We run a flying school for drone pilots on several sites. We fly the craft ourselves and pay for every repair. We need a fast quadcopter, flown through a pilot's camera, for our speed course.

1. Volume: 150 craft a year.
2. Ready to fly, with propellers on, it must fit our transport case, 450 x 400 x 400 mm inside, and weigh no more than 1.4 kg.
3. Static thrust at least three times its weight, 150 km/h in level flight in short bursts, and six minutes of hover on one charge.
4. It must take the packs we own: six cells, 22.2 V, 1,800 mAh, 34 x 39 x 105 mm (some are 1 mm over in width and height), 340 g, with an XT60 plug. A pack change in the field may take five minutes and one hand tool.
5. The pilot must look straight ahead both in hover and at full speed, and change between the two within half a second.
6. Our ground sets use 2.4 GHz for control and 5.8 GHz for video. The craft must also report its satellite position in hover and in fast flight.
7. Anyone must be able to cut all power from outside, by hand and without tools. The motors must stop if the control link is lost.
8. We will build a launch stand to suit the craft. It lands on short grass at up to 2 m/s, often nose first. Propellers and outer covers must be replaceable without soldering.
9. Dry weather, 0 to 35 °C.
10. At the tail, a place to tie a 50 mm group ribbon that pulls up to 1 N and can't reach the propellers.
11. Cost matters, but this is a working tool: a middle-priced craft, cheap to mend.

## Design

**What the flying and the landings ask**

I aim at 1.2 kg, which weighs 11.8 N. Three times that is 35 N, or about 9 N from each rotor. At 150 km/h (42 m/s) the air presses with 0.5 x 1.2 x 42² = 1,060 Pa, so frontal area matters. For landing I assume that 2 m/s is stopped within 10 mm of turf. That is 2²/(2 x 0.01) = 200 m/s²: 240 N on the craft, and 68 N from the pack alone.

**A body in line with its thrust**

A flat quadcopter carries its pack across the thrust line. As it leans into fast flight, the pack alone shows the air 105 x 39 mm, or 4,100 mm². If the body lies along the thrust line instead, the whole fuselage shows 48 x 70 mm, or 3,360 mm². So the craft hovers nose up and leans over as it gains speed, with its back underneath.

The rotors could pull from the front or push from behind. Pulling propellers would meet the grass first in a nose-first landing, and would stand round the nose, where I want the camera and the way to the pack. I put the frame 248 mm behind the nose tip, with the propellers behind it. The pack's middle lies 142 mm from the tip, so its mass is ahead of the rotors.

**Seven-inch rotors in a 400 mm case**

The propellers measure 178 mm over the tips. On axes 184 mm apart they leave 5.5 mm between discs and span 362 mm. Eight-inch propellers (203 mm) with the same gap would span 412 mm and miss the case.

Each motor is a bought 2807 outrunner of 1,300 rpm/V, which gives 7.35 mN m per ampere. Hover needs an estimated 0.06 N m at 8,100 rpm. The motor gives 0.11 N m at its rated 15 A, and 0.22 N m at the 30 A limit. Thrust rises with torque: 2.9 N x 0.22/0.06 = 10.6 N, which I count as 10 N. The motor's rear bearing passes the thrust to its base, which presses on the frame.

**One plate for thrust and heat**

The frame is a 6 mm plate of 7075-T6 with arms 10 mm wide. At the motor's full 45 A a rotor could push with 15 N. At the arm's root, 91 mm inboard, that makes 15 x 91/60 mm³ = 23 MPa, so flight asks little. A landing with all 240 N on one pod makes 364 MPa, under the 500 MPa or so at which this alloy yields. Peaks at the screw holes, and fatigue from repeated landings, have still to be worked out.

Carbon laminate would be lighter, but it conducts poorly through its thickness, and this plate also cools the speed controller. Hover loses about 4 W there. Over a 7.2-minute flight, the frame's 135 g warms by 4 x 432/(135 x 0.96) = 13 K. The plate is laser cut with stock, then milled round, because a raw laser edge invites fatigue cracks.

**Printed shells that carry little in flight**

Eighteen different covers and holders would need eighteen moulds, which 150 craft a year can't repay. They are printed from PA12 powder, which also allows inner ribs and undercuts without supports. Most fuselage walls are 1.6 mm. They can be this thin because in hover the pack's weight reaches the frame through its tray and four aluminium standoffs. In a nose-first landing it presses on the nose, through its end stop. The nose's wall then carries up to 240 N past the hatch opening; its strength there must be worked out. A cover broken on landing is one print with its inserts, a few screws and at most some foam tape or a cable tie. Only the tail cap also takes a new rod antenna, which plugs into the receiver, and a new tag for the ribbon, since both are glued to it.

**The pack comes out through the nose**

A side door for a 105 mm pack would cut the skin where landing loads pass. Instead the whole nose slides off a 22 mm lip. The lip takes the bending, and two M2.5 screws only keep the nose on. Eight sprung contacts join the nose's leads as it slides home, guided by two pegs. A smaller hatch in the nose's side serves the positioning module. The module's antenna is tilted 45 degrees between the nose and the belly, so it sees sky in hover and in fast flight.

**Turning the pilot's eye through 90 degrees**

A fixed camera would look at the sky or at the ground in one of the two attitudes. A 14 mm camera therefore sits in a drum that tilts from the back toward the nose.

A micro servo on the drum's own axis would reach 8.5 + 1.2 + 16 = 25.7 mm from the middle, outside the 24 mm skin. So it lies behind the drum and drives it through gears of 26, 22 and 34 teeth. Without the middle gear the shafts would be 15 mm apart, and the servo's front ear, 8.5 mm ahead of its shaft, would run into the drum. With it they are 25 mm apart.

The servo's 0.04 N m becomes about 0.045 N m at the drum after friction. The moving 15 g, even 5 mm off its axis, needs 0.0007 N m.

**Power, radios and leads**

Two 12 AWG leads run over the pack in separate lanes to the speed controller. The red one passes through a bridged plug that stands 12 mm out of the far side; pulling it cuts all power. Three phase wires run hidden in two grooves behind each arm.

The control receiver has one antenna inside the tail and one on an arm, so they lie across each other. A rod behind the tail would stand out up to 31 mm and touch the ground first when the craft comes straight down from hover. The 5.8 GHz antenna stands on a mast on the back. The 4 W video transmitter is pressed through a gap pad against a milled 6061 heat sink in the skin. It stays in its low-power mode until the motors are armed.

**Build and repair**

Motors, pods and arm covers go on the frame first, then the controllers. The wired tray follows and is plugged up while it is open on all sides. The centre shell slides over it, then come tail, pack, nose and propellers. The arming plug goes in last.

Each propeller has one M5 nut, and each pair of arm covers has two screws. A motor is a bench job: its three wires are soldered to the controller under the tail. I accept that, since connectors would not fit the arm's grooves.

**Check against the brief**

1. Volume: the processes suit 150 a year.
2. Size and mass: met as modelled, at 362 x 362 x 362 mm and 1.2 kg; both to be checked again with the legs of point 8.
3. Thrust: 4 x 10/11.8 = 3.4 times the weight, to be tested. Speed: at the 30 A limit the rotors turn at about 8,100 x √(0.22/0.06) = 15,500 rpm, so their 9-inch pitch advances 0.229 x 258 = 59 m/s, against 42 m/s asked; drag at partial lean is unknown, so to be tested. Hover: 80% of 1.8 Ah at an estimated 12 A is 7.2 minutes, to be tested.
4. Pack: met; the bay takes 35 x 40 mm. The change means the arming plug, two screws, nose, XT60, end stop and strap, with one hex key. The time is to be tested.
5. View: met in hover, though the mast stands in the picture from 19 degrees below its middle. At full speed, to be tested: at the full 90 degrees the lens axis clears the nose's skin by only 0.3 mm, so the nose would hide about half the picture, on the sky side. Level flight can't lean that far, since the rotors must still carry the weight: with all 40 N the lean ends at arccos(11.8/40) = 73 degrees. The lens then points 17 degrees away from the nose, whose skin falls off by some 13 more, so the nose hides only what lies over 30 degrees above the middle. Lift from the body may add a few degrees of lean; if the nose then stands in the way, the drum must sit higher. The swing is met, at 90/380 = 0.24 s.
6. Radio bands: met. The position is to be reported in the pilot's picture, by the flight controller's overlay. Control range with one antenna inside the tail, and position fix in flight: to be tested.
7. Power cut: met, since the plug breaks the only red lead; the pull it takes is to be tested. Stop on lost link: a controller setting, to be tested.
8. Covers and propellers without soldering: met. Launch stand: the model has no holding points for it yet; they must be fixed together with the legs, clear of the blades. Landing: missed for now, and to be tested. Straight down from hover, the tail cap touches first. The craft comes to rest on its nose and two lower pods, and a lower blade that isn't level will strike the grass. I gave up landing legs for low drag, so propellers will be the commonest spare. That is too dear: the lower pods must get legs that reach outside and behind the blades, which would otherwise meet the grass first as the craft falls over from its tail. The legs must fit the case's 400 mm and be springy enough to spare the arms, and they will cost some speed. Their spring and their hold on the pods have still to be worked out. A foot 100 mm below its rotor stands 156 mm from the arm's root, measured along the arm, and all 240 N there would make 240 x 156/60 = 624 MPa, more than the alloy stands. The model that follows has no legs yet, and I won't release it without them.
9. Weather: the controller's pad adds 26 W x 0.6 K/W = 16 K at full power, about 29 K over the air in all; to be tested. The cooling inlets are open, so dry weather only. The video transmitter's heat at 35 °C isn't worked out yet, and thrust and hover time must also be tested at 0 °C.
10. Ribbon: reach met, as its hole is more than 65 mm from the nearest blade and the ribbon is 50 mm long. A 1 N pull bends the tag's root with 1 x 23/0.54 mm³ = 43 MPa, and PET yields at about 55 MPa; the glue's hold is to be tested.
11. Cost: not costed yet; the craft and its spares must be priced before release.

One more weak spot is vibration. I estimate the arms' bending modes at 85 to 120 Hz along the thrust and 170 Hz across it. Hover, at 135 Hz, lies between them, but the rotors pass through both as the throttle moves. So each propeller is balanced before it goes on, spares included, and this needs an early test.

design.py (build123d, millimetres) builds the pieces and their assembly, and ends with product, the parts list, where each made piece names the folder of its shop programs. Its other words: bodies: what moves as one, the first standing still; joins: how the copies of a body hold; joints: a tree, each at 0 in the pose drawn; flexible: thin and springy; couples: gears, screws, belts and cables; cables: drawn only; order: each copy with the way it comes from, and how far; show: about six seconds of the product at work; in_place: wound, tied or threaded where it sits; yearly: how many are made in a year; spec: the ratings, loads, sizes and flows of such a product; drives: what moves each axis; tools: tool points with their payload; balances: it walks, flies, swims or balances. Part 1 of 3:

FILE: design.py
import math
from functools import cache

from build123d import *


# Craft axes: x aft from the nose tip, y to the far side, z toward the camera.
AFT, FAR, UP = Vector(1, 0, 0), Vector(0, 1, 0), Vector(0, 0, 1)
FORE, NEAR, DOWN = -AFT, -FAR, -UP
BOTH = (1, -1)
PITCH, LIFT = 23.2, 3.22

# Printed pieces and fasteners
WALL, GAP = 1.6, 0.2
CLEAR = {1.6: 1.8, 2: 2.2, 2.5: 2.7, 3: 3.4}
INSERT_L, SHORT_INSERT_L, INSERT_HOLE_L = 4, 3, 5.2  # heat-set inserts
PEG_D, PEG_L, PEG_Z, PEG_BOSS = 3, 2.5, 32.5, 4.6  # pegs that locate the shells on the frame

# Fuselage
HALF_W, HALF_H, CORNER = 24, 35, 8
NOSE_L, TIP, PLAN_POWER, SIDE_POWER = 132, 0.8, 1.8, 2.35
FRAME_X, FRAME_T = 248, 6
FRAME_AFT = FRAME_X + FRAME_T
CAP_X, TAIL_END = 321, 347
CAP_SECTION, END_SECTION = (10.5, 27.5, 5), (6.5, 24.5, 4)  # half width, half height, corner
NOSE_RIM, LIP_L, LIP_T, LIP_OPEN, LIP_INSERT_L = 2.4, 22, 1.4, 16, 2.5  # the nose's thick rim slides on a parallel lip
NOSE_SCREW_X, NOSE_SCREW_Z, VENT_X, VENT_D = 127, -10.5, 12, 1.4
HATCH_CORNERS = [(5, 0, 7), (72, 26, 6), (86.5, 15.5, 10)]  # x, z, radius
HATCH_T, LEDGE = 1.8, 2.5
HATCH_SCREWS = [(23, 0), (79, 13), (79, -13)]
RAMP_X, RAMP_W, RAMP_DEPTH = 71, 11.5, 0.9
DUCT = [(88, 20.5, 5.5), (126, 21.8, 9)]  # x, floor y, height
SIDE_PANEL = [(201, 22.5), (173, 22), (169, 18.5), (146, -4), (143, -12), (143, -26), (169, -26), (171, -5), (173, -3), (191, -3), (191, 0), (201, 0)]
ROOT_PANEL = [(249, 10), (241, 8.5), (235.5, 3), (235.5, -3), (241, -8.5), (249, -10)]
PANEL_DEPTH, SEAM_W, SIDE_SLOT, SIDE_SLOT_DEPTH, LINK_W = 0.4, 0.8, ((174, 190), (-3, 3)), 0.7, 1.5
DIMPLES, DIMPLE_D, DIMPLE_DEPTH = (140, 188), 3.5, 0.7  # in the belly's edges
BLISTER, BLISTER_AT = (6, 3.5), (214.5, -19, -37.5)  # half length and radius; at the root of the lower near arm
USB_WAY = (7.5, 13.5)  # passes the largest USB Type-C overmould, 6.5 x 12.35
SHELL_SCREW_Y, SHELL_SCREW_Z = 19.5, (10.5, -16)  # the upper bosses pass under the arming socket
TAIL_SCREW_Y, TAIL_SCREW_Z, TAIL_SCREW_X, TAIL_WELL_D = 19, 4.5, 259, 5
TAIL_WELL_LIP = 0.8  # the skin over a screw's well ends this thick, not in a feather edge
TAIL_SLOPE = (HALF_W - CAP_SECTION[0]) / (CAP_X - FRAME_AFT)
CAP_SCREW_Z, CAP_PILOT, CAP_WEB, TAIL_BULKHEAD_X = 5, 2, 2.5, 316
SLIT_X, SLIT_Z, SLIT_H, CAP_BEVEL = 337, 13.8, 1.8, 0.6

# Arms and pods; along an arm, s is measured outward from the rotor's axis
ROTOR_OFFSET, ARM_ANGLE, ARM_T = 92, 40.5, 10
ARM_ROOT, ARM_TIP, TRAILING_TIP = -87, -15, -20.5
ROOT_CHORD, SWEEP, ARM_WALL = 45.5, 15, 1.2
TRAILING_L, TRAILING_T, TRAILING_R = 13, 10.5, 3.2
ROOT_BLEND = [(-GAP, 0), (-3, 0.2), (-5.5, 0.9), (-8, 2.2), (-11, 4.2)]  # s from the arm's root, and how far the stub flares there
PHASE_D, MAIN_D = 2.3, 4.5  # 18 AWG and 12 AWG silicone wire
CHANNEL_W, CHANNEL_H, SPINE_W = 8.8, 5, 3.8  # a groove for the phase wires on each side of a spine that holds the screws
ARM_SCREWS, ARM_SCREW_SEAT = (-60, -28), 16  # well out from the root, where the arm bends most
TIE_HOLES, TIE_X, TIE_HOLE_D, TIE_W, TIE_T = (-39.5, -44), -23.5, 2.5, 1.8, 0.7
BAND, PAD_R, PAD_HOLE, FRAME_FILLET = 1.5, 13, 8, 2.5
POD_R, CONE_L, COLLAR_L, POD_POWER = 17, 29, 11.5, 2.5
COLLAR_WEB, COLLAR_SPIGOT_R, COLLAR_SCREW_R, CONE_SCREW_X, CONE_LUG_S = 2, 14.5, 9.5, -8, -11
LEAD_SLOT_Z, LEAD_SLOT, SIDE_WAY_Y, SIDE_WAY_Z, SIDE_WAY_D = -24.5, (14, 6), 17.2, -5, 6.5  # ways for air, and for leads with their plugs
GROMMET_T, GROMMET_LIP, POWER_Z, POWER_WAY = 1, 0.5, 19, (17, 9.4)

# Motor, size 2807: four M3 on a 19 mm circle, M5 propeller shaft
MOTOR_PCD, BASE_R, BASE_T = 19, 14, 4.5
BELL_R, BELL_FRONT, BELL_REAR, BELL_TEETH = 17, 6.4, 21, 14
STATOR_R, STATOR_Z, STATOR_L, TUBE_D, SLOTS, POLES = 14, 9, 7, 11.5, 12, 14
BEARING_Z, CLIP_Z = (2.2, 14), 1.6
PROP_SEAT, HUB_D, HUB_T, SHAFT_END = 27, 13, 7, 42
# Blade: radius, chord, blade angle, lead of the mid-chord, thickness
BLADE = [(4, 9, 35, 0, 4), (9, 11.5, 50, 0, 3.6), (15, 15, 56, -0.3, 3), (25, 23, 54, -2.3, 2.6), (35, 24, 46, -3, 2.3), (50, 20, 36, -2.8, 1.9), (62, 17, 30, -3.3, 1.6), (73, 13.5, 26, -4.6, 1.3), (82, 10, 23, -6.5, 1.1), (86.5, 8, 22, -7.7, 0.9), (88.6, 5.5, 22, -8.6, 0.7)]
# Rotors: side (y), level (z), hand about +x, blade angle from upright
ROTORS = [(1, 1, 1, 34.5), (-1, 1, -1, -12), (-1, -1, 1, 92), (1, -1, -1, 85)]

# Heat sink and video transmitter (M2 on a 20 mm square)
SINK_X, SINK_L, SINK_W, SINK_SEAT, SINK_BASE, SINK_R = 214.5, 25, 56, -21, 2, 1.5
FINS, FIN_PITCH, FIN_GROOVE, FIN_H = 15, 3.9, 2.5, 2
SINK_HOLES = [(x, y) for x in (-10, 10) for y in (-25.5, 0, 25.5)]
SINK_SCREW, SINK_NOTCH = 1.6, 4
PEDESTAL, PEDESTAL_R, PAD, PAD_CORNER, PAD_POCKET, PAD_SQUEEZE = (12, 24, 4.2), 3, (9.6, 21.6, 3), 2.2, 0.5, 0.7
VTX_SIZE, VTX_T, VTX_SHIELD, VTX_PITCH = 27, 1.2, 3, 20
VTX_Y = SINK_SEAT + PEDESTAL[2] - PAD_POCKET + PAD[2] - PAD_SQUEEZE + VTX_SHIELD + VTX_T

# Camera
TILT_X, TILT_Z, TILT_RANGE = 106.5, 33.5, 90
DRUM_R, DRUM_HALF, DRUM_FLAT = 11.5, 8.5, 10.5
CHEEK_R, CHEEK_IN, CHEEK_KNEE, CHEEK_OUT = 11, 8.9, 10.5, 15.5
CAMERA_W, CAMERA_T, LENS_D = 14, 8, 9
MODULE, BACKLASH, GEAR_W, IDLER_W, IDLER_BORE = 0.5, 0.03, 2.8, 2.6, 2.05
DRUM_TEETH, IDLER_TEETH, SERVO_TEETH = 34, 22, 26  # the idler keeps the servo's front ear clear of the drum
GEAR_ANGLE, SERVO_ANGLE = 35, 7  # slopes from drum to idler, and from idler to servo
JOURNAL_BORE, JOURNAL_PLAY, JOURNAL_L, JOURNAL_SEAT, JOURNAL_RECESS, BUSH_D = 6.5, 0.05, 2.4, 1.5, 4.2, 8  # in reamed bores
PILOT_BORE, PILOT_PLAY, PILOT_L = 4, 0.03, 1.2  # centres gear and bush on the drum
JOURNAL_D, PILOT_D = JOURNAL_BORE - JOURNAL_PLAY, PILOT_BORE - PILOT_PLAY
DOG_D, DOG_HOLE, DOG_R, END_PLAY = 2.7, 2.8, 5.7, 0.3
SPLINE_D, SPLINE_ROOT, SPLINE_TEETH, SPLINE_PLAY = 4, 3.4, 15, 0.02  # 15-tooth servo spline
IDLER_REACH, SERVO_REACH = MODULE * (DRUM_TEETH + IDLER_TEETH) / 2, MODULE * (IDLER_TEETH + SERVO_TEETH) / 2
IDLER_X, IDLER_Z = TILT_X + IDLER_REACH * math.cos(math.radians(GEAR_ANGLE)), TILT_Z - IDLER_REACH * math.sin(math.radians(GEAR_ANGLE))
SERVO_X, SERVO_Z = IDLER_X + SERVO_REACH * math.cos(math.radians(SERVO_ANGLE)), IDLER_Z - SERVO_REACH * math.sin(math.radians(SERVO_ANGLE))
IDLER_Y, IDLER_SEAT = DRUM_HALF + END_PLAY, DRUM_HALF + GAP
SERVO_L, SERVO_T, SERVO_NEAR, SERVO_FAR, SERVO_BOSS = 20, 8.4, -9.5, 6.5, 7.5  # a stock micro servo
SERVO_EARS, SERVO_HOLES, SERVO_EAR_Y, SERVO_EAR_T = 28.6, 24.6, 2.5, 1.2  # over both ears, between their holes, and their seat
SERVO_SCREW, SERVO_PILOT, SERVO_MIDDLE = (2.2, 6.5), 1.7, (SERVO_L - SERVO_T) / 2  # thread-forming screws
CRADLE_X, CRADLE_END, CRADLE_HALF, CRADLE_BOTTOM, CRADLE_TOP = 113.5, 158, 11.5, 15, 30
TUNNEL_HALF, TUNNEL_TOP = 7, SERVO_Z - SERVO_T / 2  # the cradle straddles the gutter of the main leads
CEILING, CRADLE_HEAD, CRADLE_HEAD_HALF, CRADLE_SCREW_X, CRADLE_SCREW_Y = 33, (120, 130), 7, 124.5, 3.5  # where it hangs in the nose
CHEEK_SCREWS = {1: [(141.5, 24), (154, 26.9)], -1: [(117.5, 17.8), (154, 26.9)]}  # far and near: x, z
CHEEK_DOWELS = [(IDLER_X, IDLER_Z), (154, 21.8)]  # on the far side the first is the idler's pin
CHEEK_ARM_T, WIRE_GROOVE = 2.8, (20.6, 23.4)
DOWEL_D, DOWEL_L, IDLER_PIN_L, DOWEL_END, DOWEL_PLAY = 2, 8, 10, 14.5, 0.5  # each pin is shut in between two blind ends
DOWEL_BOSS, DOWEL_FLOOR = 5, 1.2
DOWEL_SLOT_W, DOWEL_SLOT_RUN = DOWEL_D + 0.03, 0.6  # a cheek's rear pin stands in a slot that points at the front one
DOWEL_SLOT_ANGLE = math.degrees(math.atan2(CHEEK_DOWELS[1][1] - IDLER_Z, CHEEK_DOWELS[1][0] - IDLER_X))
DOCK, DOCK_Z, DOCK_GAP, DOCK_PITCH = (3, 10.2, 5.1), 24, 1, 2.54  # sprung contacts that meet as the nose slides home
DOCK_X = CRADLE_END + DOCK_GAP
GUIDE_Y, GUIDE_Z, GUIDE_D, GUIDE_L, GUIDE_TIP = 8.6, 21.6, 3, 7, 2  # the cradle's pegs enter the tray before the contacts touch
GUIDE_SLOT, GUIDE_MOUTH, GUIDE_POST = 0.8, 0.5, (6.5, 12, 24.4)  # the post's length, outer face and top
JACK_X, JACK_TOP, JACK_D, JACK_L, JACK_PLUG_H = 169, 29.6, 3.6, 6, 5.6  # MMCX under the dorsal fairing
DORSAL = [(112, 13.5, 10.8), (121, 12.8, 10.2), (130, 11.6, 9.2), (141, 9.7, 7.7), (155, 7, 5.6), (170, 3.8, 3.2), (183, 1, 1)]  # x, half width, height
DORSAL_SCREW_X, DORSAL_SCREW_Y, DORSAL_LUG, DORSAL_SLOT = 128.5, 12.5, (9.4, 6.4, 1.6), 4.2
TONGUE_W, TONGUE_T = 5.4, 3.4  # the centre shell reaches under the lugs

# Mast, antennas and tag
STEM_X, STEM_D, STEM_FOOT, NECK_Z, CAP_Z, CAP_TOP, CAP_D = 125.3, 3.6, 41, 69.5, 72.5, 81, 12
MAST_T, MAST_FOOT, MAST_SCREW_X, MAST_RINGS = 5.6, 39.5, 133, (46.5, 55.5)
MAST_RIBS, MAST_RIB_Z, MAST_RIB_D = (129.4, 131.8), (45, 55), 1.4
STEM_SQUEEZE, RING_MOUTH = 0.4, 2.4
MAST_SIDE = [(126.3, MAST_FOOT), (141, MAST_FOOT), (141, 42.7), (138, 44), (138, 48.5), (133.5, 51), (133.5, 74), (126.3, 74)]
MAST_HEAD = [(129, 9.4, 8, 76.5), (135, 7.6, 7.2, 76.4), (142, 2.6, 4.4, 76.2)]  # x, width, height, z
DIPOLE_L, DIPOLE_D, DIPOLE_SWEEP, DIPOLE_AT, DIPOLE_BODY, DIPOLE_SEAT = 66, 1.8, 18, (-26, -41), (4, 13, 2.6), 4  # on the upper near arm
ROD_Z, ROD_D, ROD_L, ROD_GRIP, END_WALL = -16.5, 2.4, 31, 8, 2  # a quarter wave at 2.4 GHz, glued into the tail cap
TAG_W, TAG_T, TAG_ROOT, TAG_R, TAG_ANGLE, TAG_LEG, TAG_HOLE, TAG_HOLE_AT = 13, 0.5, 5, 16, 72, 12, 6, 4.5

# Core, battery and boards
STANDOFF_Y, STANDOFF_Z, STANDOFF_D, STANDOFF_L, STANDOFF_THREAD = 12.5, (27, -24), 6, 48, 10
BULKHEAD_T, BULKHEAD_HALF, BULKHEAD_NOTCH, FLOOR_T, FLOOR_HALF, FLOOR_WINDOWS, WEB_Y, WEB_T = 3, 16.5, 8, 1.8, 14, (144, 176), -6, 2
BULKHEAD_X = FRAME_X - STANDOFF_L - BULKHEAD_T
BATTERY_X, BATTERY_L, BATTERY_W, BATTERY_H, BATTERY_Z, BATTERY_R, BATTERY_LEAD_Z = 90, 105, 34, 39, -28, 3, -21
SIDE_PLAY, TOP_PLAY = 0.6, 1.6  # the bay takes a pack of 35 x 40
STRAP_X, STRAP_W, STRAP_T = 93, 15, 0.8
FOAM, FOAM_R, FOAM_SQUEEZE, TAPE = (20, 12, 4), 3, 1.2, (16, 10, 1)
BATTERY_TOP = BATTERY_Z + BATTERY_H
GUTTER_X, GUTTER_T, GUTTER_H, LANE_W = 112, 1, 4.6, MAIN_D + GAP  # carries the main leads over the pack, each in a lane of its own
GUTTER_HALF, LANE_Y = GUTTER_T / 2 + LANE_W, (GUTTER_T + LANE_W) / 2
NIBS, NIB = (124, 138, 151), (4, 0.5, 0.8)  # x; length, overhang and height
GUTTER_Z = BATTERY_TOP + TOP_PLAY + GUTTER_T
DECK_X, DECK_Z = 166, BATTERY_TOP + FOAM[2] - FOAM_SQUEEZE
TONGUE_X, STOP_X, STOP_HALF, STOP_TOP, STOP_LEG, STOP_PEG = 85, 86.5, 15, 12, (9, 13.5), 3
XT60_L, XT60_W, XT60_H, XT60_GRIP, XT60_PITCH, PLUG_GRIP = 16, 15.6, 8, 8, 7.2, 0.02
XT60_CUP, XT60_CUP_L, XT60_PIN, XT60_PIN_PROUD = 4.2, 4.5, 3.5, 1.5  # solder cups for leads, pins for a board
XT60_X, XT60_TILT, ARMING_X, ARMING_Y, ARMING_HANDLE = 64, 45, 184, 21.6, 4.5  # mouths of the pack's socket and of the arming socket
DECK_HALF = 15  # the centre shell's bosses pass outside it
STACK_PITCH, SPACER_L, DAMPER_L, DAMPER_LIP, DAMPER_NECK, BOARD_T = 20, 4, 5, 1.6, 4, 1.6  # M3 on a 20 mm square
FC_SIZE, ESC_W, ESC_H = 27, 29, 46
SH_PITCH, SH_SOCKET, SH_PLUG, SH_DEPTH = 1, (3.6, 4.3), (2.8, 5), 3  # JST SH: thickness and height of socket and plug, and how far it goes in
FC_SOCKETS = {8: (0, -11.3, 0), 6: (0, 11.3, 0), 5: (11.3, 0, 90), 4: (6.8, 0, 90)}  # by their poles: speed controller, regulator, nose, video
CAPACITOR_D, CAPACITOR_L, CAPACITOR_PITCH, CAPACITOR_Z, CAPACITOR_LEAD = 12.5, 20, 5, 8, 0.6  # it lies below the battery pads
BED_T, BED = 1.5, (4.5, 10, 14)  # silicone under the can: least thickness; height, width and length
SPREADER, ESC_PAD_T, ESC_PAD_SQUEEZE = (24, 12.4), 1, 0.2
FC_X, ESC_X = FRAME_X - DAMPER_L, FRAME_AFT + SPACER_L
REGULATOR_X, REGULATOR_Y, REGULATOR_Z, REGULATOR, REGULATOR_R, REGULATOR_HOLES = SINK_X, 1, -7.5, (27, 42), 2, (20, 35)  # it ends 9 short of the flight controller's sockets
GH_PITCH, SOCKETS = 1.25, {"J1": (-9.3, 1), "J2": (0, 17), "J3": (9.5, 9.5)}  # JST GH, on the regulator board
GPS_X, GPS_Z, GPS_TILT, GPS_SIZE = 44, -2, 45, 18
LEAD_CLIPS = [(62, -5, 22.5), (84, -10, 24)]  # under the nose's roof
RECEIVER_X, RECEIVER_Z = 278, -10


def sin(degrees):
    return math.sin(math.radians(degrees))


def cos(degrees):
    return math.cos(math.radians(degrees))


def across(x):
    """The plane across the craft at x; sketches on it are in (y, z)."""
    return Plane.YZ.offset(x)


def beside(y):
    """The plane along the craft at y, facing the near side; sketches on it are in (x, z)."""
    return Plane.XZ.offset(-y)


def facing(at, way):
    return Location(Plane(origin=at, z_dir=way))


def boss(at, way, d, length, mode=Mode.ADD):
    with Locations(facing(at, way)):
        Cylinder(d / 2, length, align=(Align.CENTER, Align.CENTER, Align.MIN), mode=mode)


def bore(at, way, d, depth):
    boss(at, way, d, depth, Mode.SUBTRACT)


def block(xs, ys, zs, mode=Mode.ADD):
    spans = (xs, ys, zs)
    with Locations(tuple(sum(span) / 2 for span in spans)):
        Box(*(abs(b - a) for a, b in spans), mode=mode)


def pocket(xs, ys, zs):
    block(xs, ys, zs, Mode.SUBTRACT)


def insert_holes(seats, d, depth=INSERT_HOLE_L):
    """A hole for a heat-set insert under each seat."""
    with Locations(*seats):
        Cylinder((d + 1) / 2, depth, align=(Align.CENTER, Align.CENTER, Align.MAX), mode=Mode.SUBTRACT)


def countersinks(seats, d, depth):
    """Clearance holes with countersinks for ISO 10642 heads."""
    with Locations(*seats):
        CounterSinkHole(CLEAR[d] / 2, 1.12 * d + 0.01, depth, 90)


def prism(points, ys, mode=Mode.ADD):
    """An outline in (x, z), drawn across the craft between two values of y."""
    with BuildSketch(beside(max(ys))) as outline:
        Polygon(*points, align=None)
    extrude(outline.sketch, amount=max(ys) - min(ys), dir=NEAR, mode=mode)


def square(y, z):
    return [(a * y, b * z) for a in BOTH for b in BOTH]


# ---------------------------------------------------------------- outer forms


def nose_section(x):
    """Half width, half height and corner radius of the ogive."""
    left = max(1 - x / NOSE_L, 0)
    w = HALF_W - (HALF_W - TIP) * left**PLAN_POWER
    h = HALF_H - (HALF_H - TIP) * left**SIDE_POWER
    return w, h, CORNER * (w / HALF_W) ** 0.6 * (1 - 0.4 * left**8)


def tail_section(x):
    start, a, end, b = (FRAME_AFT, (HALF_W, HALF_H, CORNER), CAP_X, CAP_SECTION) if x <= CAP_X else (CAP_X, CAP_SECTION, TAIL_END, END_SECTION)
    return tuple(u + (v - u) * (x - start) / (end - start) for u, v in zip(a, b))


def hull(section, start, end, wall=0.0, stations=2):
    """A loft through rounded rectangles, wall inside the skin."""
    with BuildPart() as form:
        for k in range(stations):
            x = start + (end - start) * k / (stations - 1)
            (w, h, r), (w1, h1, _) = section(x), section(x + 0.1)
            with BuildSketch(across(x)):
                RectangleRounded(2 * (w - wall * math.hypot(1, (w1 - w) * 10)), 2 * (h - wall * math.hypot(1, (h1 - h) * 10)), max(r - wall, 0.6))
        loft()
    return form.part


@cache
def nose_hull(wall=0.0):
    return hull(nose_section, 6 + 3 * wall, NOSE_L + 1, wall, 12) if wall else hull(nose_section, 0, NOSE_L, 0, 13)


def body_outline(x, inset=0.0):
    with BuildSketch(across(x)) as outline:
        RectangleRounded(2 * (HALF_W - inset), 2 * (HALF_H - inset), CORNER - inset)
    return outline.sketch


def hatch_outline(grow=0.0):
    corners = HATCH_CORNERS + [(x, -z, r) for x, z, r in HATCH_CORNERS[:0:-1]]
    with BuildSketch(beside(0)) as outline:
        Polygon(*[(x, z) for x, z, _ in corners[::-1]], align=None)
        for x, z, r in corners:
            fillet(outline.vertices().sort_by_distance((x, z, 0))[0], r)
        if grow:
            offset(amount=grow)
    return outline.sketch


def on_nose_side(x, z, depth=0.0):
    """A seat square to the nose's near side, depth under the skin."""
    w = nose_section(x)[0]
    out = Vector(w - nose_section(x + 0.1)[0], -0.1, 0).normalized()
    return facing(Vector(x, -w, z) - out * depth, out)


def pod_radius(x):
    return POD_R - (POD_R - 0.4) * ((COLLAR_L - x) / (COLLAR_L + CONE_L)) ** POD_POWER


def pod_form(start, end, grow=0.0):
    """The pod's ogive between two stations, measured from the frame's front face."""
    line = [(x, pod_radius(x) + grow) for x in (start + (end - start) * k / 8 for k in range(9))]
    with BuildPart() as form:
        with BuildSketch(Plane.XY):
            with BuildLine():
                Spline(*line)
                Polyline(line[-1], (end, 0), (start, 0), line[0])
            make_face()
        revolve(axis=Axis.X)
    return form.part


def leading_section(s, wall=0.0):
    chord, half = ROOT_CHORD - (s - ARM_ROOT) * sin(SWEEP) / cos(SWEEP) - max(2.5 * wall, wall), ARM_T / 2 - wall
    with BuildSketch(beside(s)) as section:
        with BuildLine():
            for side in BOTH:
                Bezier((0, side * half), (-0.6 * chord, side * half), (-chord, 0.6 * side * half), (-chord, 0))
            Line((0, half), (0, -half))
        make_face()
    return section.sketch


def trailing_section(s, wall=0.0):
    half, knee, r = TRAILING_T / 2 - wall, FRAME_T + TRAILING_L - TRAILING_R, TRAILING_R - wall
    with BuildSketch(beside(s)) as section:
        with BuildLine():
            Polyline((knee, r), (FRAME_T + CHANNEL_H, half), (FRAME_T, half), (FRAME_T, -half), (FRAME_T + CHANNEL_H, -half), (knee, -r))
            ThreePointArc((knee, r), (knee + r, 0), (knee, -r))
        make_face()
    return section.sketch


def leading_form(start, end, wall=0.0):
    """The swept nose of an arm between two stations."""
    with BuildPart() as form:
        loft([leading_section(s, wall) for s in (start, end)])
    return form.part


def root_form(section):
    """The stub that blends an arm into the fuselage."""
    with BuildPart() as form:
        loft([section(ARM_ROOT + s, -flare) for s, flare in ROOT_BLEND])
    return form.part


def channel_form(start, end, spine=0.0):
    """The way of the three phase wires behind an arm; a spine parts it into two grooves."""
    width = (CHANNEL_W - spine) / 2 if spine else CHANNEL_W
    with BuildPart() as form:
        with BuildSketch(beside(end)):
            with Locations(*{(FRAME_T, side * (CHANNEL_W - width) / 2) for side in BOTH}):
                RectangleRounded(2 * CHANNEL_H, width, 0.9)
        extrude(amount=end - start)
    return form.part


def dome_form(side, grow=0.0):
    """A camera cheek's dome about the tilt axis."""
    r, rise = CHEEK_R + grow, CHEEK_OUT - CHEEK_KNEE + grow
    with BuildPart() as form:
        with BuildSketch(Plane.XY):
            with Locations((0, side * CHEEK_KNEE)):
                Ellipse(r, rise)
            with Locations((0, side * CHEEK_KNEE)):
                Rectangle(2 * r + 2, 2 * rise, align=(Align.CENTER, Align.MAX if side > 0 else Align.MIN), mode=Mode.SUBTRACT)
                Rectangle(2 * r, CHEEK_KNEE - CHEEK_IN + grow, align=(Align.CENTER, Align.MAX if side > 0 else Align.MIN))
            split(bisect_by=Plane.YZ)
        revolve(axis=Axis.Y)
    return form.part


# ---------------------------------------------------------------- places, in craft axes

ARM_TURNS = [90 * (1 - y) + y * z * ARM_ANGLE for y, z, _, _ in ROTORS]
ARMS = [Pos(FRAME_X, y * ROTOR_OFFSET, z * ROTOR_OFFSET) * Rot(turn, 0, 0) for (y, z, _, _), turn in zip(ROTORS, ARM_TURNS)]
MOTORS = [arm * Location(across(FRAME_T)) for arm in ARMS]
BELLS = [Pos(0, y * ROTOR_OFFSET, z * ROTOR_OFFSET) * Location(across(FRAME_AFT)) * Rot(0, 0, blade) for y, z, _, blade in ROTORS]
MOTOR_HOLES = [(MOTOR_PCD / 2 * cos(a), MOTOR_PCD / 2 * sin(a)) for a in range(45, 360, 90)]
DOG_HOLE_AT = (DOG_R * cos(GEAR_ANGLE), -DOG_R * sin(GEAR_ANGLE), 0)
TILT, IDLER, SERVO = Pos(TILT_X, 0, TILT_Z), Pos(IDLER_X, 0, IDLER_Z), Pos(SERVO_X, 0, SERVO_Z)
SINK = Pos(SINK_X, 0, 0) * Location(beside(SINK_SEAT))
VTX = Pos(SINK_X, 0, 0) * Location(beside(VTX_Y))
REGULATOR_PLACE = Location(Plane((REGULATOR_X, REGULATOR_Y, REGULATOR_Z), x_dir=FORE, z_dir=FAR))
GPS_PLACE = Pos(GPS_X, 0, GPS_Z) * Rot(0, -90 - GPS_TILT, 0)  # between the nose and -z, the side that is uppermost in forward flight
XT60_PLACE = Pos(XT60_X, 0, 0) * Rot(0, -XT60_TILT, 0)
ARMING_PLACE = Location(Plane((ARMING_X, ARMING_Y, POWER_Z), x_dir=NEAR, z_dir=UP))
FOAM_PLACES = [
    Location(Plane((BATTERY_X + BATTERY_L + FOAM[2] - FOAM_SQUEEZE, 0, BATTERY_Z + BATTERY_H / 2), x_dir=FAR, z_dir=FORE)),
    Location(Plane((ARMING_X, 0, DECK_Z), x_dir=AFT, z_dir=DOWN)),
]
STOP_PEGS = [((STOP_X + BATTERY_X) / 2, side * (STOP_LEG[0] + STOP_PEG / 2 + GAP)) for side in BOTH]
STACK = square(STACK_PITCH / 2, STACK_PITCH / 2)
STANDOFFS = [(side * STANDOFF_Y, z) for side in BOTH for z in STANDOFF_Z]
TRAY_SCREWS = [facing((BULKHEAD_X, y, z), FORE) for y, z in STANDOFFS]
SHELL_SCREWS = [(side * SHELL_SCREW_Y, z) for side in BOTH for z in SHELL_SCREW_Z]
FC_SEATS = {poles: Pos(x, y, BOARD_T + SH_SOCKET[1]) * Rot(0, 0, turn) for poles, (x, y, turn) in FC_SOCKETS.items()}  # mouths, on the board

# Seats of the inserts: the mouth of each hole, facing out
HATCH_SEATS = [on_nose_side(x, z, HATCH_T + 0.1) for x, z in HATCH_SCREWS]
NOSE_SEATS = [facing((NOSE_SCREW_X, side * (HALF_W - NOSE_RIM - GAP), NOSE_SCREW_Z), FAR * side) for side in BOTH]
SINK_SEATS = [SINK * Pos(x, y) for x, y in SINK_HOLES]
SHELL_SEATS = [facing((FRAME_X, y, z), AFT) for y, z in SHELL_SCREWS]
ARM_SEATS = [facing((0, s, 0), AFT) for s in ARM_SCREWS]
CONE_SEAT = facing((CONE_SCREW_X, CONE_LUG_S + 0.1, 0), NEAR)
CAP_SEATS = [facing((CAP_X + CAP_PILOT, 0, side * CAP_SCREW_Z), AFT) for side in BOTH]
VTX_SEATS = [VTX * Pos(x, y) for x, y in square(VTX_PITCH / 2, VTX_PITCH / 2)]
REGULATOR_SEATS = [REGULATOR_PLACE * Pos(x, y) for x, y in square(REGULATOR_HOLES[0] / 2, REGULATOR_HOLES[1] / 2)]
CHEEK_SEATS = [facing((x, side * CRADLE_HALF, z), FAR * side) for side in BOTH for x, z in CHEEK_SCREWS[side]]
DORSAL_SEATS = [facing((DORSAL_SCREW_X, side * DORSAL_SCREW_Y, HALF_H), UP) for side in BOTH]
CRADLE_SEATS = [facing((CRADLE_SCREW_X, side * CRADLE_SCREW_Y, CEILING), UP) for side in BOTH]
MAST_SEAT = facing((MAST_SCREW_X, 0, MAST_FOOT), DOWN)
CRADLE_SCREW_SEAT = HALF_H - GAP - CEILING
SERVO_SEATS = [facing((SERVO_X + SERVO_MIDDLE - end * SERVO_HOLES / 2, SERVO_EAR_Y, SERVO_Z), NEAR) for end in BOTH]


# ---------------------------------------------------------------- fuselage


def duct_form(side, grow=0.0):
    """The sunk cooling inlet in each side of the nose; grown, the wall behind it."""
    with BuildPart() as form:
        for x, floor, height in DUCT:
            with BuildSketch(across(x)):
                with Locations((side * (floor - grow + 3), 0)):
                    Rectangle(6, height + 2 * grow)
        loft()
    return form.part


def tongue_outline(z, grow=0.0):
    """The two tongues of the centre shell that carry the dorsal fairing's screws."""
    with BuildSketch(Plane.XY.offset(z)) as outline:
        with Locations(*[(DORSAL_SCREW_X + 3, side * DORSAL_SCREW_Y) for side in BOTH]):
            SlotCenterToCenter(6, TONGUE_W + 2 * grow)
    return outline.sketch


@cache
def make_nose_shell():
    socket = NOSE_L - LIP_L - 0.5
    with BuildPart() as lining:  # what stands inside the wall
        extrude(hatch_outline(LEDGE), amount=HALF_W + 5)
        with BuildSketch(Plane.XY):
            with BuildLine():
                back = Spline(*[(x, HATCH_T + 2 - nose_section(x)[0]) for x in range(12, 100, 14)])
                Polyline(back @ 1, ((back @ 1).X, 1), ((back @ 0).X, 1), back @ 0)
            make_face()
        extrude(amount=HALF_H, both=True, mode=Mode.SUBTRACT)
        with Locations(*[on_nose_side(x, z) for x, z in HATCH_SCREWS]):
            Cylinder(3.2, HATCH_T + INSERT_HOLE_L + 1, align=(Align.CENTER, Align.CENTER, Align.MAX))
        for side in BOTH:
            add(duct_form(side, 1.1))
            ribs = (side * (STOP_HALF - 3.8), side * HALF_W)  # they back the end stop and keep it down
            block((STOP_X - 6.5, STOP_X - GAP), ribs, (-STOP_TOP - 4, 2 - STOP_TOP))
            block((STOP_X - 6.5, STOP_X - GAP), ribs, (STOP_TOP - 3, STOP_TOP + 3))
            prism([(STOP_X - 1, STOP_TOP + GAP), (STOP_X + 1.5, STOP_TOP + GAP), (STOP_X + 3, STOP_TOP + 1.5), (STOP_X + 3, STOP_TOP + 3), (STOP_X - 1, STOP_TOP + 3)], ribs)
        with BuildSketch(Plane(GPS_PLACE).offset(-TAPE[2])):  # shelf of the positioning module
            with Locations((0, 6)):
                Rectangle(GPS_SIZE - 1, 24)
        extrude(amount=-2)
        for x, y, z in LEAD_CLIPS:
            block((x - 1.5, x + 1.5), (y - 2.3, y + 2.3), (z - 2, HALF_H))
            bore((x - 2, y, z), AFT, 2.4, 4)
            pocket((x - 2, x + 2), (y - 0.6, y + 0.6), (z - 3, z))
    with BuildPart() as room:
        add(nose_hull(WALL))
        pocket((socket, NOSE_L + 2), (-HALF_W, HALF_W), (-HALF_H, HALF_H))
        extrude(body_outline(socket, NOSE_RIM), amount=LIP_L + 2)
        loft([body_outline(NOSE_L - 1.2, NOSE_RIM), body_outline(NOSE_L, NOSE_RIM - 1)])  # lead-in for the lip
        block((socket, NOSE_L + 1), (1 - LIP_OPEN, LIP_OPEN - 1), (0, CEILING))
        add(lining.part, mode=Mode.SUBTRACT)
    with BuildPart() as rebate:
        extrude(hatch_outline(), amount=HALF_W + 5)
        add(nose_hull(HATCH_T), mode=Mode.SUBTRACT)
    with BuildPart() as window:
        extrude(hatch_outline(-LEDGE), amount=HALF_W + 5, dir=NEAR)
        for x, z in HATCH_SCREWS:
            bore((x + (2 if z else -1), 1, 1.1 * z), NEAR, 12, 2 * HALF_W)
        pocket((GPS_X - GPS_SIZE / 2, GPS_X + GPS_SIZE), (-6.5, 1), (-HALF_H, HALF_H))  # spares the shelf
    with BuildPart() as nose:
        add(nose_hull())
        add(room.part, mode=Mode.SUBTRACT)
        add(rebate.part, mode=Mode.SUBTRACT)
        add(window.part, mode=Mode.SUBTRACT)
        insert_holes([seat * Pos(0, 0, 1) for seat in HATCH_SEATS], 2, INSERT_HOLE_L + 1)
        bore((VENT_X, 0, 0), NEAR, VENT_D, 8)
        x, floor, height = DUCT[1]
        for side in BOTH:
            add(duct_form(side), mode=Mode.SUBTRACT)
            pocket((x - 3, x + 0.2), (side * (floor - 2), side * (HALF_W + 1)), (0.5 - height / 2, height / 2 - 0.5))
            bore((NOSE_SCREW_X, side * (HALF_W - 3), NOSE_SCREW_Z), FAR * side, CLEAR[2.5], 4)
        with BuildSketch(Plane.XY.offset(CEILING - 4)):  # opening for drum and cheeks
            with Locations((TILT_X, 0)):
                Rectangle(2 * (DRUM_R + 0.4), 2 * CHEEK_KNEE)
            with Locations((TILT_X, CHEEK_KNEE), (TILT_X, -CHEEK_KNEE)):
                Ellipse(CHEEK_R + 0.4, CHEEK_OUT - CHEEK_KNEE + 0.4)
        extrude(amount=8, mode=Mode.SUBTRACT)
        # under the dorsal fairing: seat and screws of the servo cradle, notches for the tongues
        block((CRADLE_HEAD[0] + 2, CRADLE_HEAD[1] + 1.4), (-CRADLE_HEAD_HALF - 1.1, CRADLE_HEAD_HALF + 1.1), (CEILING - 1.2, CEILING))
        pocket((CRADLE_HEAD[0], CRADLE_HEAD[1] + 0.1), (-CRADLE_HEAD_HALF - 0.1, CRADLE_HEAD_HALF + 0.1), (CEILING - 2, CEILING))
        countersinks([seat * Pos(0, 0, CRADLE_SCREW_SEAT) for seat in CRADLE_SEATS], 2, 2.5)
        for seat in CRADLE_SEATS:
            bore(seat.position + UP * CRADLE_SCREW_SEAT, UP, 4.5, 1)
        extrude(tongue_outline(CEILING - 1, GAP), amount=4, mode=Mode.SUBTRACT)
    return nose.part


@cache
def make_hatch():
    rear = HATCH_CORNERS[2][0] + 0.5
    with BuildPart() as hatch:
        extrude(hatch_outline(-GAP), amount=HALF_W + 5)
        add(nose_hull(), mode=Mode.INTERSECT)
        add(nose_hull(HATCH_T), mode=Mode.SUBTRACT)
        with BuildSketch(Plane.XY):  # ramp that leads into the inlet
            Polygon((RAMP_X, -nose_section(RAMP_X)[0] - 0.1), (RAMP_X, -HALF_W), (rear, -HALF_W), (rear, RAMP_DEPTH - nose_section(rear)[0]), align=None)
        extrude(amount=RAMP_W / 2, both=True, mode=Mode.SUBTRACT)
        countersinks([on_nose_side(x, z) for x, z in HATCH_SCREWS], 2, 4)
    return hatch.part


def blister_form():
    with BuildPart() as form:
        with BuildSketch(Plane.XY):
            Ellipse(*BLISTER)
            split(bisect_by=Plane.XZ)
        revolve(axis=Axis.X)
    return form.part


@cache
def make_centre_shell():
    inner, front, guide = HALF_W - WALL, NOSE_L - LIP_L, BATTERY_W / 2 + SIDE_PLAY
    bay = HALF_W - NOSE_RIM - GAP - LIP_T
    with BuildPart() as lip:
        extrude(body_outline(front, NOSE_RIM + GAP), amount=LIP_L)
        chamfer(lip.faces().sort_by(Axis.X)[0].edges(), 0.9)
        extrude(body_outline(NOSE_L, WALL / 2), amount=4)
        extrude(body_outline(front, HALF_W - bay), amount=LIP_L + 4, mode=Mode.SUBTRACT)
        pocket((front, NOSE_L + 4), (-LIP_OPEN, LIP_OPEN), (0, HALF_H))
        pocket((front, NOSE_L - 2), (-HALF_W, HALF_W), (-6.2, 6.2))
    with BuildPart() as shell:
        extrude(body_outline(NOSE_L), amount=FRAME_X - NOSE_L)
        for arm in ARMS:
            add(root_form(leading_section).moved(arm))
        add(blister_form().moved(Pos(BLISTER_AT)))
        extrude(body_outline(NOSE_L, WALL), amount=FRAME_X - NOSE_L, mode=Mode.SUBTRACT)
        add(lip.part)
        for side in BOTH:  # rails that lead the pack in and hold the nose's inserts
            with BuildSketch(Plane.XY.offset(NOSE_SCREW_Z)):
                Polygon(*[(x, side * y) for x, y in ((front + 1, bay + 0.1), (front + 9, guide), (NOSE_L + 4, guide), (NOSE_L + 4, bay + 0.1))][::side], align=None)
            extrude(amount=4, both=True)
            block((NOSE_L + 4, BULKHEAD_X - 2), (side * guide, side * (inner + 0.5)), (NOSE_SCREW_Z - 1, NOSE_SCREW_Z + 1))
        insert_holes(NOSE_SEATS, 2.5, LIP_INSERT_L + 0.5)  # blind, to keep metal off the battery
        extrude(tongue_outline(HALF_H), amount=-TONGUE_T)
        insert_holes(DORSAL_SEATS, 2)
        with BuildSketch(Plane.XY.offset(HALF_H)):  # way of the video antenna's plug
            with Locations((JACK_X - 4.5, 0)):
                SlotCenterToCenter(9, JACK_D + 1)
        extrude(amount=-WALL, mode=Mode.SUBTRACT)
        with BuildSketch(beside(HALF_W)):  # way of the arming plug
            with Locations((ARMING_X, POWER_Z)):
                RectangleRounded(*POWER_WAY, 1.8)
        extrude(amount=WALL, mode=Mode.SUBTRACT)
        # heat sink seat
        block((SINK_X - SINK_L / 2 - 1.5, SINK_X + SINK_L / 2 + 1.5), (-inner - 0.5, SINK_SEAT + WALL), (-SINK_W / 2 - 1.8, SINK_W / 2 + 1.8))
        with Locations(*SINK_SEATS):
            Cylinder(2.8, INSERT_L + 0.2, align=(Align.CENTER, Align.CENTER, Align.MAX))
        with BuildSketch(Plane(SINK)):
            RectangleRounded(SINK_L + 2 * GAP, SINK_W + 2 * GAP, SINK_R + GAP)
        extrude(amount=6, mode=Mode.SUBTRACT)
        with BuildSketch(Plane(SINK)):
            RectangleRounded(PEDESTAL[0] + 1, PEDESTAL[1] + 1, PEDESTAL_R)
        extrude(amount=-6, mode=Mode.SUBTRACT)
        insert_holes(SINK_SEATS, SINK_SCREW)
        with BuildSketch(beside(-HALF_W)):
            Polygon(*SIDE_PANEL, align=None)
            Polygon(*ROOT_PANEL, align=None)
        extrude(amount=-PANEL_DEPTH, mode=Mode.SUBTRACT)
        skin, (seam_x, seam_z) = (-HALF_W, PANEL_DEPTH - HALF_W), SIDE_PANEL[6]
        pocket((seam_x - 1, SINK_X), skin, (seam_z, seam_z + SEAM_W))  # the panel's lower edge runs on to the heat sink
        pocket((SINK_X, ROOT_PANEL[2][0] + 1), skin, (-LINK_W / 2, LINK_W / 2))
        pocket(SIDE_SLOT[0], (-HALF_W, SIDE_SLOT_DEPTH - HALF_W), SIDE_SLOT[1])
        for side in BOTH:
            out = Vector(0, side, -1).normalized()
            for x in DIMPLES:
                bore(Vector(x, side * (HALF_W - CORNER), CORNER - HALF_H) + out * (CORNER - DIMPLE_DEPTH), out, DIMPLE_D, 2)
        with BuildSketch(beside(HALF_W)):  # way for a USB-C plug
            with Locations((FC_X - BOARD_T - 1.6, 0)):
                RectangleRounded(*USB_WAY, 1)
        extrude(amount=WALL, mode=Mode.SUBTRACT)
        # bosses and pegs at the frame
        for y, z in SHELL_SCREWS:
            boss((FRAME_X, y, z), FORE, 8, 9)
        insert_holes(SHELL_SEATS, 3, 7.5)
        for side in BOTH:
            boss((FRAME_X, 0, side * PEG_Z), FORE, PEG_BOSS, 4)
            boss((FRAME_X, 0, side * PEG_Z), AFT, PEG_D, PEG_L)
    return shell.part


@cache
def make_tail_shell():
    w, h, r = tail_section(CAP_X + CAP_PILOT)
    with BuildPart() as room:
        add(hull(tail_section, FRAME_AFT - 1, CAP_X - 2, WALL))
        pocket((TAIL_BULKHEAD_X, CAP_X), (-HALF_W, HALF_W), (-10, 10))
        for side in BOTH:
            bore((FRAME_AFT - 1, side * TAIL_SCREW_Y, TAIL_SCREW_Z), AFT, 7.4, CAP_X - FRAME_AFT)
            bore((FRAME_AFT - 1, 0, side * PEG_Z), AFT, PEG_BOSS, 5)
    with BuildPart() as tail:
        add(hull(tail_section, FRAME_AFT, CAP_X))
        for arm in ARMS:
            add(root_form(trailing_section).moved(arm))
        add(room.part, mode=Mode.SUBTRACT)
        for arm in ARMS:
            add(channel_form(ARM_ROOT - 13, ARM_ROOT).moved(arm), mode=Mode.SUBTRACT)
        with Locations(ARMS[1] * Pos(FRAME_T, ARM_ROOT - 6, ARM_T / 2 + 1.5)):  # notch for the dipole's lead
            Box(5, 14, 1.8, mode=Mode.SUBTRACT)
        with BuildSketch(across(CAP_X)):  # pilot for the cap
            RectangleRounded(2 * (w - WALL - GAP), 2 * (h - WALL - GAP), r - WALL)
        extrude(amount=CAP_PILOT)
        with BuildSketch(across(TAIL_BULKHEAD_X)):  # ways for air and antenna lead
            with Locations((0, ROD_Z), (0, -ROD_Z)):
                RectangleRounded(12, 12, 3)
        extrude(amount=10, mode=Mode.SUBTRACT)
        insert_holes(CAP_SEATS, 2, 6)
        for side in BOTH:
            bore((FRAME_AFT, side * TAIL_SCREW_Y, TAIL_SCREW_Z), AFT, CLEAR[2.5], 6)
            bore((TAIL_SCREW_X, side * TAIL_SCREW_Y, TAIL_SCREW_Z), AFT, TAIL_WELL_D, 40)
            with BuildSketch(beside(side * TAIL_SCREW_Y)):  # the well's oval mouth
                with Locations((FRAME_AFT + (HALF_W - TAIL_SCREW_Y - TAIL_WELL_LIP) / TAIL_SLOPE, TAIL_SCREW_Z)):
                    Ellipse(TAIL_WELL_D / 2 / TAIL_SLOPE, TAIL_WELL_D / 2)
                    Rectangle(TAIL_WELL_D / TAIL_SLOPE, TAIL_WELL_D, align=(Align.MIN, Align.CENTER))
            extrude(amount=TAIL_WELL_D, dir=FAR * side, mode=Mode.SUBTRACT)
            boss((FRAME_AFT, 0, side * PEG_Z), FORE, PEG_D, PEG_L)
    return tail.part


@cache
def make_tail_cap():
    web = CAP_X + CAP_PILOT
    with BuildPart() as room:
        add(hull(tail_section, CAP_X, TAIL_END - END_WALL, WALL))
        pocket((web, web + CAP_WEB), (-HALF_W, HALF_W), (-9, 9))
        pocket((SLIT_X - WALL, TAIL_END), (-HALF_W, HALF_W), (SLIT_Z - WALL, SLIT_Z + SLIT_H + WALL))
        bore((TAIL_END, 0, ROD_Z), FORE, ROD_D + 2 * WALL, END_WALL + ROD_GRIP)  # leaves a socket for the rod antenna
    with BuildPart() as cap:
        add(hull(tail_section, CAP_X, TAIL_END))
        fillet(cap.faces().sort_by(Axis.X)[-1].edges(), 1.2)
        chamfer(cap.faces().sort_by(Axis.X)[0].edges(), CAP_BEVEL)
        add(room.part, mode=Mode.SUBTRACT)
        pocket((SLIT_X, TAIL_END + 1), (-HALF_W, HALF_W), (SLIT_Z, SLIT_Z + SLIT_H))
        for side in BOTH:
            bore((web, 0, side * CAP_SCREW_Z), AFT, CLEAR[2], CAP_WEB)
            bore((TAIL_END, 0, side * CAP_SCREW_Z), FORE, 6.5, END_WALL + 1)  # driver's way and air outlet
        bore((TAIL_END - END_WALL, 0, ROD_Z), FORE, ROD_D + GAP, ROD_GRIP + 1)
    return cap.part


@cache
def make_tag():
    with BuildPart() as tag:
        with BuildSketch(beside(0)):
            with BuildLine():
                root = Line((0, TAG_T / 2), (TAG_ROOT, TAG_T / 2))
                curl = JernArc(root @ 1, (1, 0), TAG_R + TAG_T / 2, TAG_ANGLE)
                leg = PolarLine(curl @ 1, TAG_LEG, TAG_ANGLE)
            trace(line_width=TAG_T)
        extrude(amount=TAG_W / 2, both=True)
        hole, out = leg @ (TAG_HOLE_AT / TAG_LEG), Vector(sin(TAG_ANGLE), 0, -cos(TAG_ANGLE))
        bore(Vector(hole.X, 0, hole.Y) - out, out, TAG_HOLE, 2)
    return tag.part


# ---------------------------------------------------------------- frame, arms and pods

FRAME_ARMS = [Location((y * ROTOR_OFFSET, z * ROTOR_OFFSET), turn) for (y, z, _, _), turn in zip(ROTORS, ARM_TURNS)]


def on_arms(points):
    return [tuple((arm * Pos(s, t)).position)[:2] for arm in FRAME_ARMS for s, t in points]


FRAME_M3_CLEAR = on_arms(MOTOR_HOLES)
FRAME_M3_SUNK = STANDOFFS + SHELL_SCREWS
FRAME_M2_CLEAR = on_arms([(s, 0) for s in ARM_SCREWS])
FRAME_M2_TAPPED = on_arms([(0, side * COLLAR_SCREW_R) for side in BOTH])
FRAME_M25_TAPPED = [(side * TAIL_SCREW_Y, TAIL_SCREW_Z) for side in BOTH]
FRAME_TAPPED = {2: FRAME_M2_TAPPED, 2.5: FRAME_M25_TAPPED, 3: STACK}
FRAME_PEGS = [(0, side * PEG_Z) for side in BOTH]

@cache
def frame_outline():
    with BuildSketch() as outline:
        RectangleRounded(2 * (HALF_W + BAND), 2 * (HALF_H + BAND), CORNER + BAND)
        with Locations(*FRAME_ARMS):
            Rectangle(12 - ARM_ROOT, ARM_T, align=(Align.MAX, Align.CENTER))
            Circle(PAD_R)
        necks = [v for v in outline.vertices() for arm in FRAME_ARMS if abs(abs((arm.inverse() * Pos(v)).position.Y) - ARM_T / 2) < 0.01 and (Vector(v) - arm.position).length < 10 - ARM_ROOT]
        fillet(necks, FRAME_FILLET)
        with Locations(*FRAME_ARMS):
            Circle(PAD_HOLE / 2, mode=Mode.SUBTRACT)
        with Locations((0, LEAD_SLOT_Z)):
            SlotOverall(LEAD_SLOT[0] + 2 * GROMMET_T, LEAD_SLOT[1] + 2 * GROMMET_T, mode=Mode.SUBTRACT)
        with Locations((0, POWER_Z)):
            RectangleRounded(*POWER_WAY, 1.8, mode=Mode.SUBTRACT)
        with Locations((SIDE_WAY_Y, SIDE_WAY_Z), (-SIDE_WAY_Y, SIDE_WAY_Z)):
            Circle(SIDE_WAY_D / 2 + GROMMET_T, mode=Mode.SUBTRACT)
    return outline.sketch


@cache
def make_frame():
    # Aluminium, since the frame is also the speed controller's heat sink; its outline is milled, for fatigue
    with BuildPart() as frame:
        extrude(frame_outline(), amount=FRAME_T)
        for points, d in ((FRAME_M3_CLEAR, CLEAR[3]), (FRAME_M2_CLEAR, CLEAR[2]), (FRAME_PEGS, CLEAR[3]), *((holes, d) for d, holes in FRAME_TAPPED.items())):
            with Locations(*points):
                Hole(d / 2)
        countersinks([Pos(y, z, FRAME_T) for y, z in FRAME_M3_SUNK], 3, 2 * FRAME_T)
    return frame.part


def leading_fairing(ties):
    with BuildPart() as room:
        add(leading_form(ARM_ROOT - 1, ARM_TIP + 1, ARM_WALL))
        for s in ARM_SCREWS:
            pocket((-7, 1), (s - 3, s + 3), (-ARM_T, ARM_T))
    with BuildPart() as fairing:
        add(leading_form(ARM_ROOT, ARM_TIP - GAP))
        add(room.part, mode=Mode.SUBTRACT)
        add(pod_form(-12, 1, GAP), mode=Mode.SUBTRACT)
        insert_holes(ARM_SEATS, 2)
        for s in ties:
            bore((TIE_X, s, -ARM_T), UP, TIE_HOLE_D, 2 * ARM_T)
    return fairing.part


@cache
def make_upper_fairing():
    return leading_fairing(TIE_HOLES)


@cache
def make_lower_fairing():
    return leading_fairing(())


@cache
def make_trailing_fairing():
    with BuildPart() as fairing:
        extrude(trailing_section(TRAILING_TIP), amount=TRAILING_TIP - ARM_ROOT, dir=NEAR)
        add(channel_form(ARM_ROOT - 1, TRAILING_TIP + 1, SPINE_W), mode=Mode.SUBTRACT)
        for s in ARM_SCREWS:
            bore((FRAME_T, s, 0), AFT, CLEAR[2], TRAILING_L)
            bore((ARM_SCREW_SEAT, s, 0), AFT, 4.2, TRAILING_L)
    return fairing.part


@cache
def make_pod_cone():
    with BuildPart() as room:
        add(pod_form(5 - CONE_L, 1, -1.6))
        boss((-COLLAR_WEB - GAP, 0, 0), AFT, 2 * (COLLAR_SPIGOT_R + 0.15), 4)
        pocket((CONE_SCREW_X - 4, -COLLAR_WEB - 0.5), (-POD_R, CONE_LUG_S), (-3, 3))
    with BuildPart() as cone:
        add(pod_form(-CONE_L, 0))
        with BuildPart(mode=Mode.ADD):  # stub of the arm
            add(leading_form(ARM_TIP, -2))
            pocket((-5.5, 1), (-POD_R, 0), (-ARM_T, ARM_T))
        add(room.part, mode=Mode.SUBTRACT)
        bore((CONE_SCREW_X, -POD_R, 0), FAR, CLEAR[2], 8)
    return cone.part


@cache
def make_pod_collar():
    with BuildPart() as collar:
        add(pod_form(0, COLLAR_L))
        with BuildSketch(across(0)):  # seat of the frame's pad
            Circle(PAD_R + GAP)
            Rectangle(POD_R + 1, ARM_T + 2 * GAP, align=(Align.MAX, Align.CENTER))
            fillet([v for v in vertices() if -PAD_R < v.X < 0], FRAME_FILLET - GAP)
        extrude(amount=COLLAR_L, mode=Mode.SUBTRACT)
        bore((FRAME_T - GAP, 0, 0), AFT, 2 * (BASE_R + 0.5), COLLAR_L)
        pocket((FRAME_T + 0.5, COLLAR_L), (-POD_R - 1, 0), (-9, 9))  # notch at the motor's leads
        boss((0, 0, 0), FORE, 2 * COLLAR_SPIGOT_R, COLLAR_WEB)
        chamfer(collar.faces().sort_by(Axis.X)[0].edges(), 0.5)
        block((CONE_SCREW_X - 3, -COLLAR_WEB), (CONE_LUG_S + 0.1, -4.5), (-2.9, 2.9))
        insert_holes([CONE_SEAT], 2)
        for s, t in MOTOR_HOLES:  # the motor's screws bear on the frame itself
            bore((0, s, t), FORE, 6.2, COLLAR_WEB)
        for side in BOTH:
            bore((0, 0, side * COLLAR_SCREW_R), FORE, CLEAR[2], COLLAR_WEB)
    return collar.part


# ---------------------------------------------------------------- core


@cache
def make_standoff():
    with BuildPart() as standoff:
        boss((0, 0, 0), UP, STANDOFF_D, STANDOFF_L)
        chamfer(standoff.edges().filter_by(GeomType.CIRCLE), 0.3)
        for z, way in ((0, UP), (STANDOFF_L, DOWN)):
            bore((0, 0, z), way, 3, STANDOFF_THREAD)
            bore((0, 0, z), way, 2.5, STANDOFF_THREAD + 2)
    return standoff.part


def xt60_seat(cheeks):
    """Cheeks and a shoulder for the pack's XT60 socket, which lies along x with its mouth at 0."""
    half, floor = XT60_W / 2 + 0.1, -XT60_H / 2
    with BuildPart() as seat:
        block((0, XT60_L + WALL), (-half - WALL, half + WALL), (floor - 1, floor + 1.6))
        for side in BOTH:
            block((0, cheeks), (side * half, side * (half + WALL)), (floor, floor + 5))
        pocket((0, XT60_L), (-half, half), (floor, 0))
    return seat.part


def guide_form(slot):
    """The way of a guide peg, with its lead-in; one of the two is a slot."""
    d = GUIDE_D + GAP
    with BuildPart() as form:
        for x, grow in ((0, 2 * GUIDE_MOUTH), (GUIDE_MOUTH, 0), (GUIDE_L, 0)):
            with BuildSketch(across(x)):
                SlotOverall(d + slot + grow, d + grow) if slot else Circle((d + grow) / 2)
        loft(ruled=True)
    return form.part
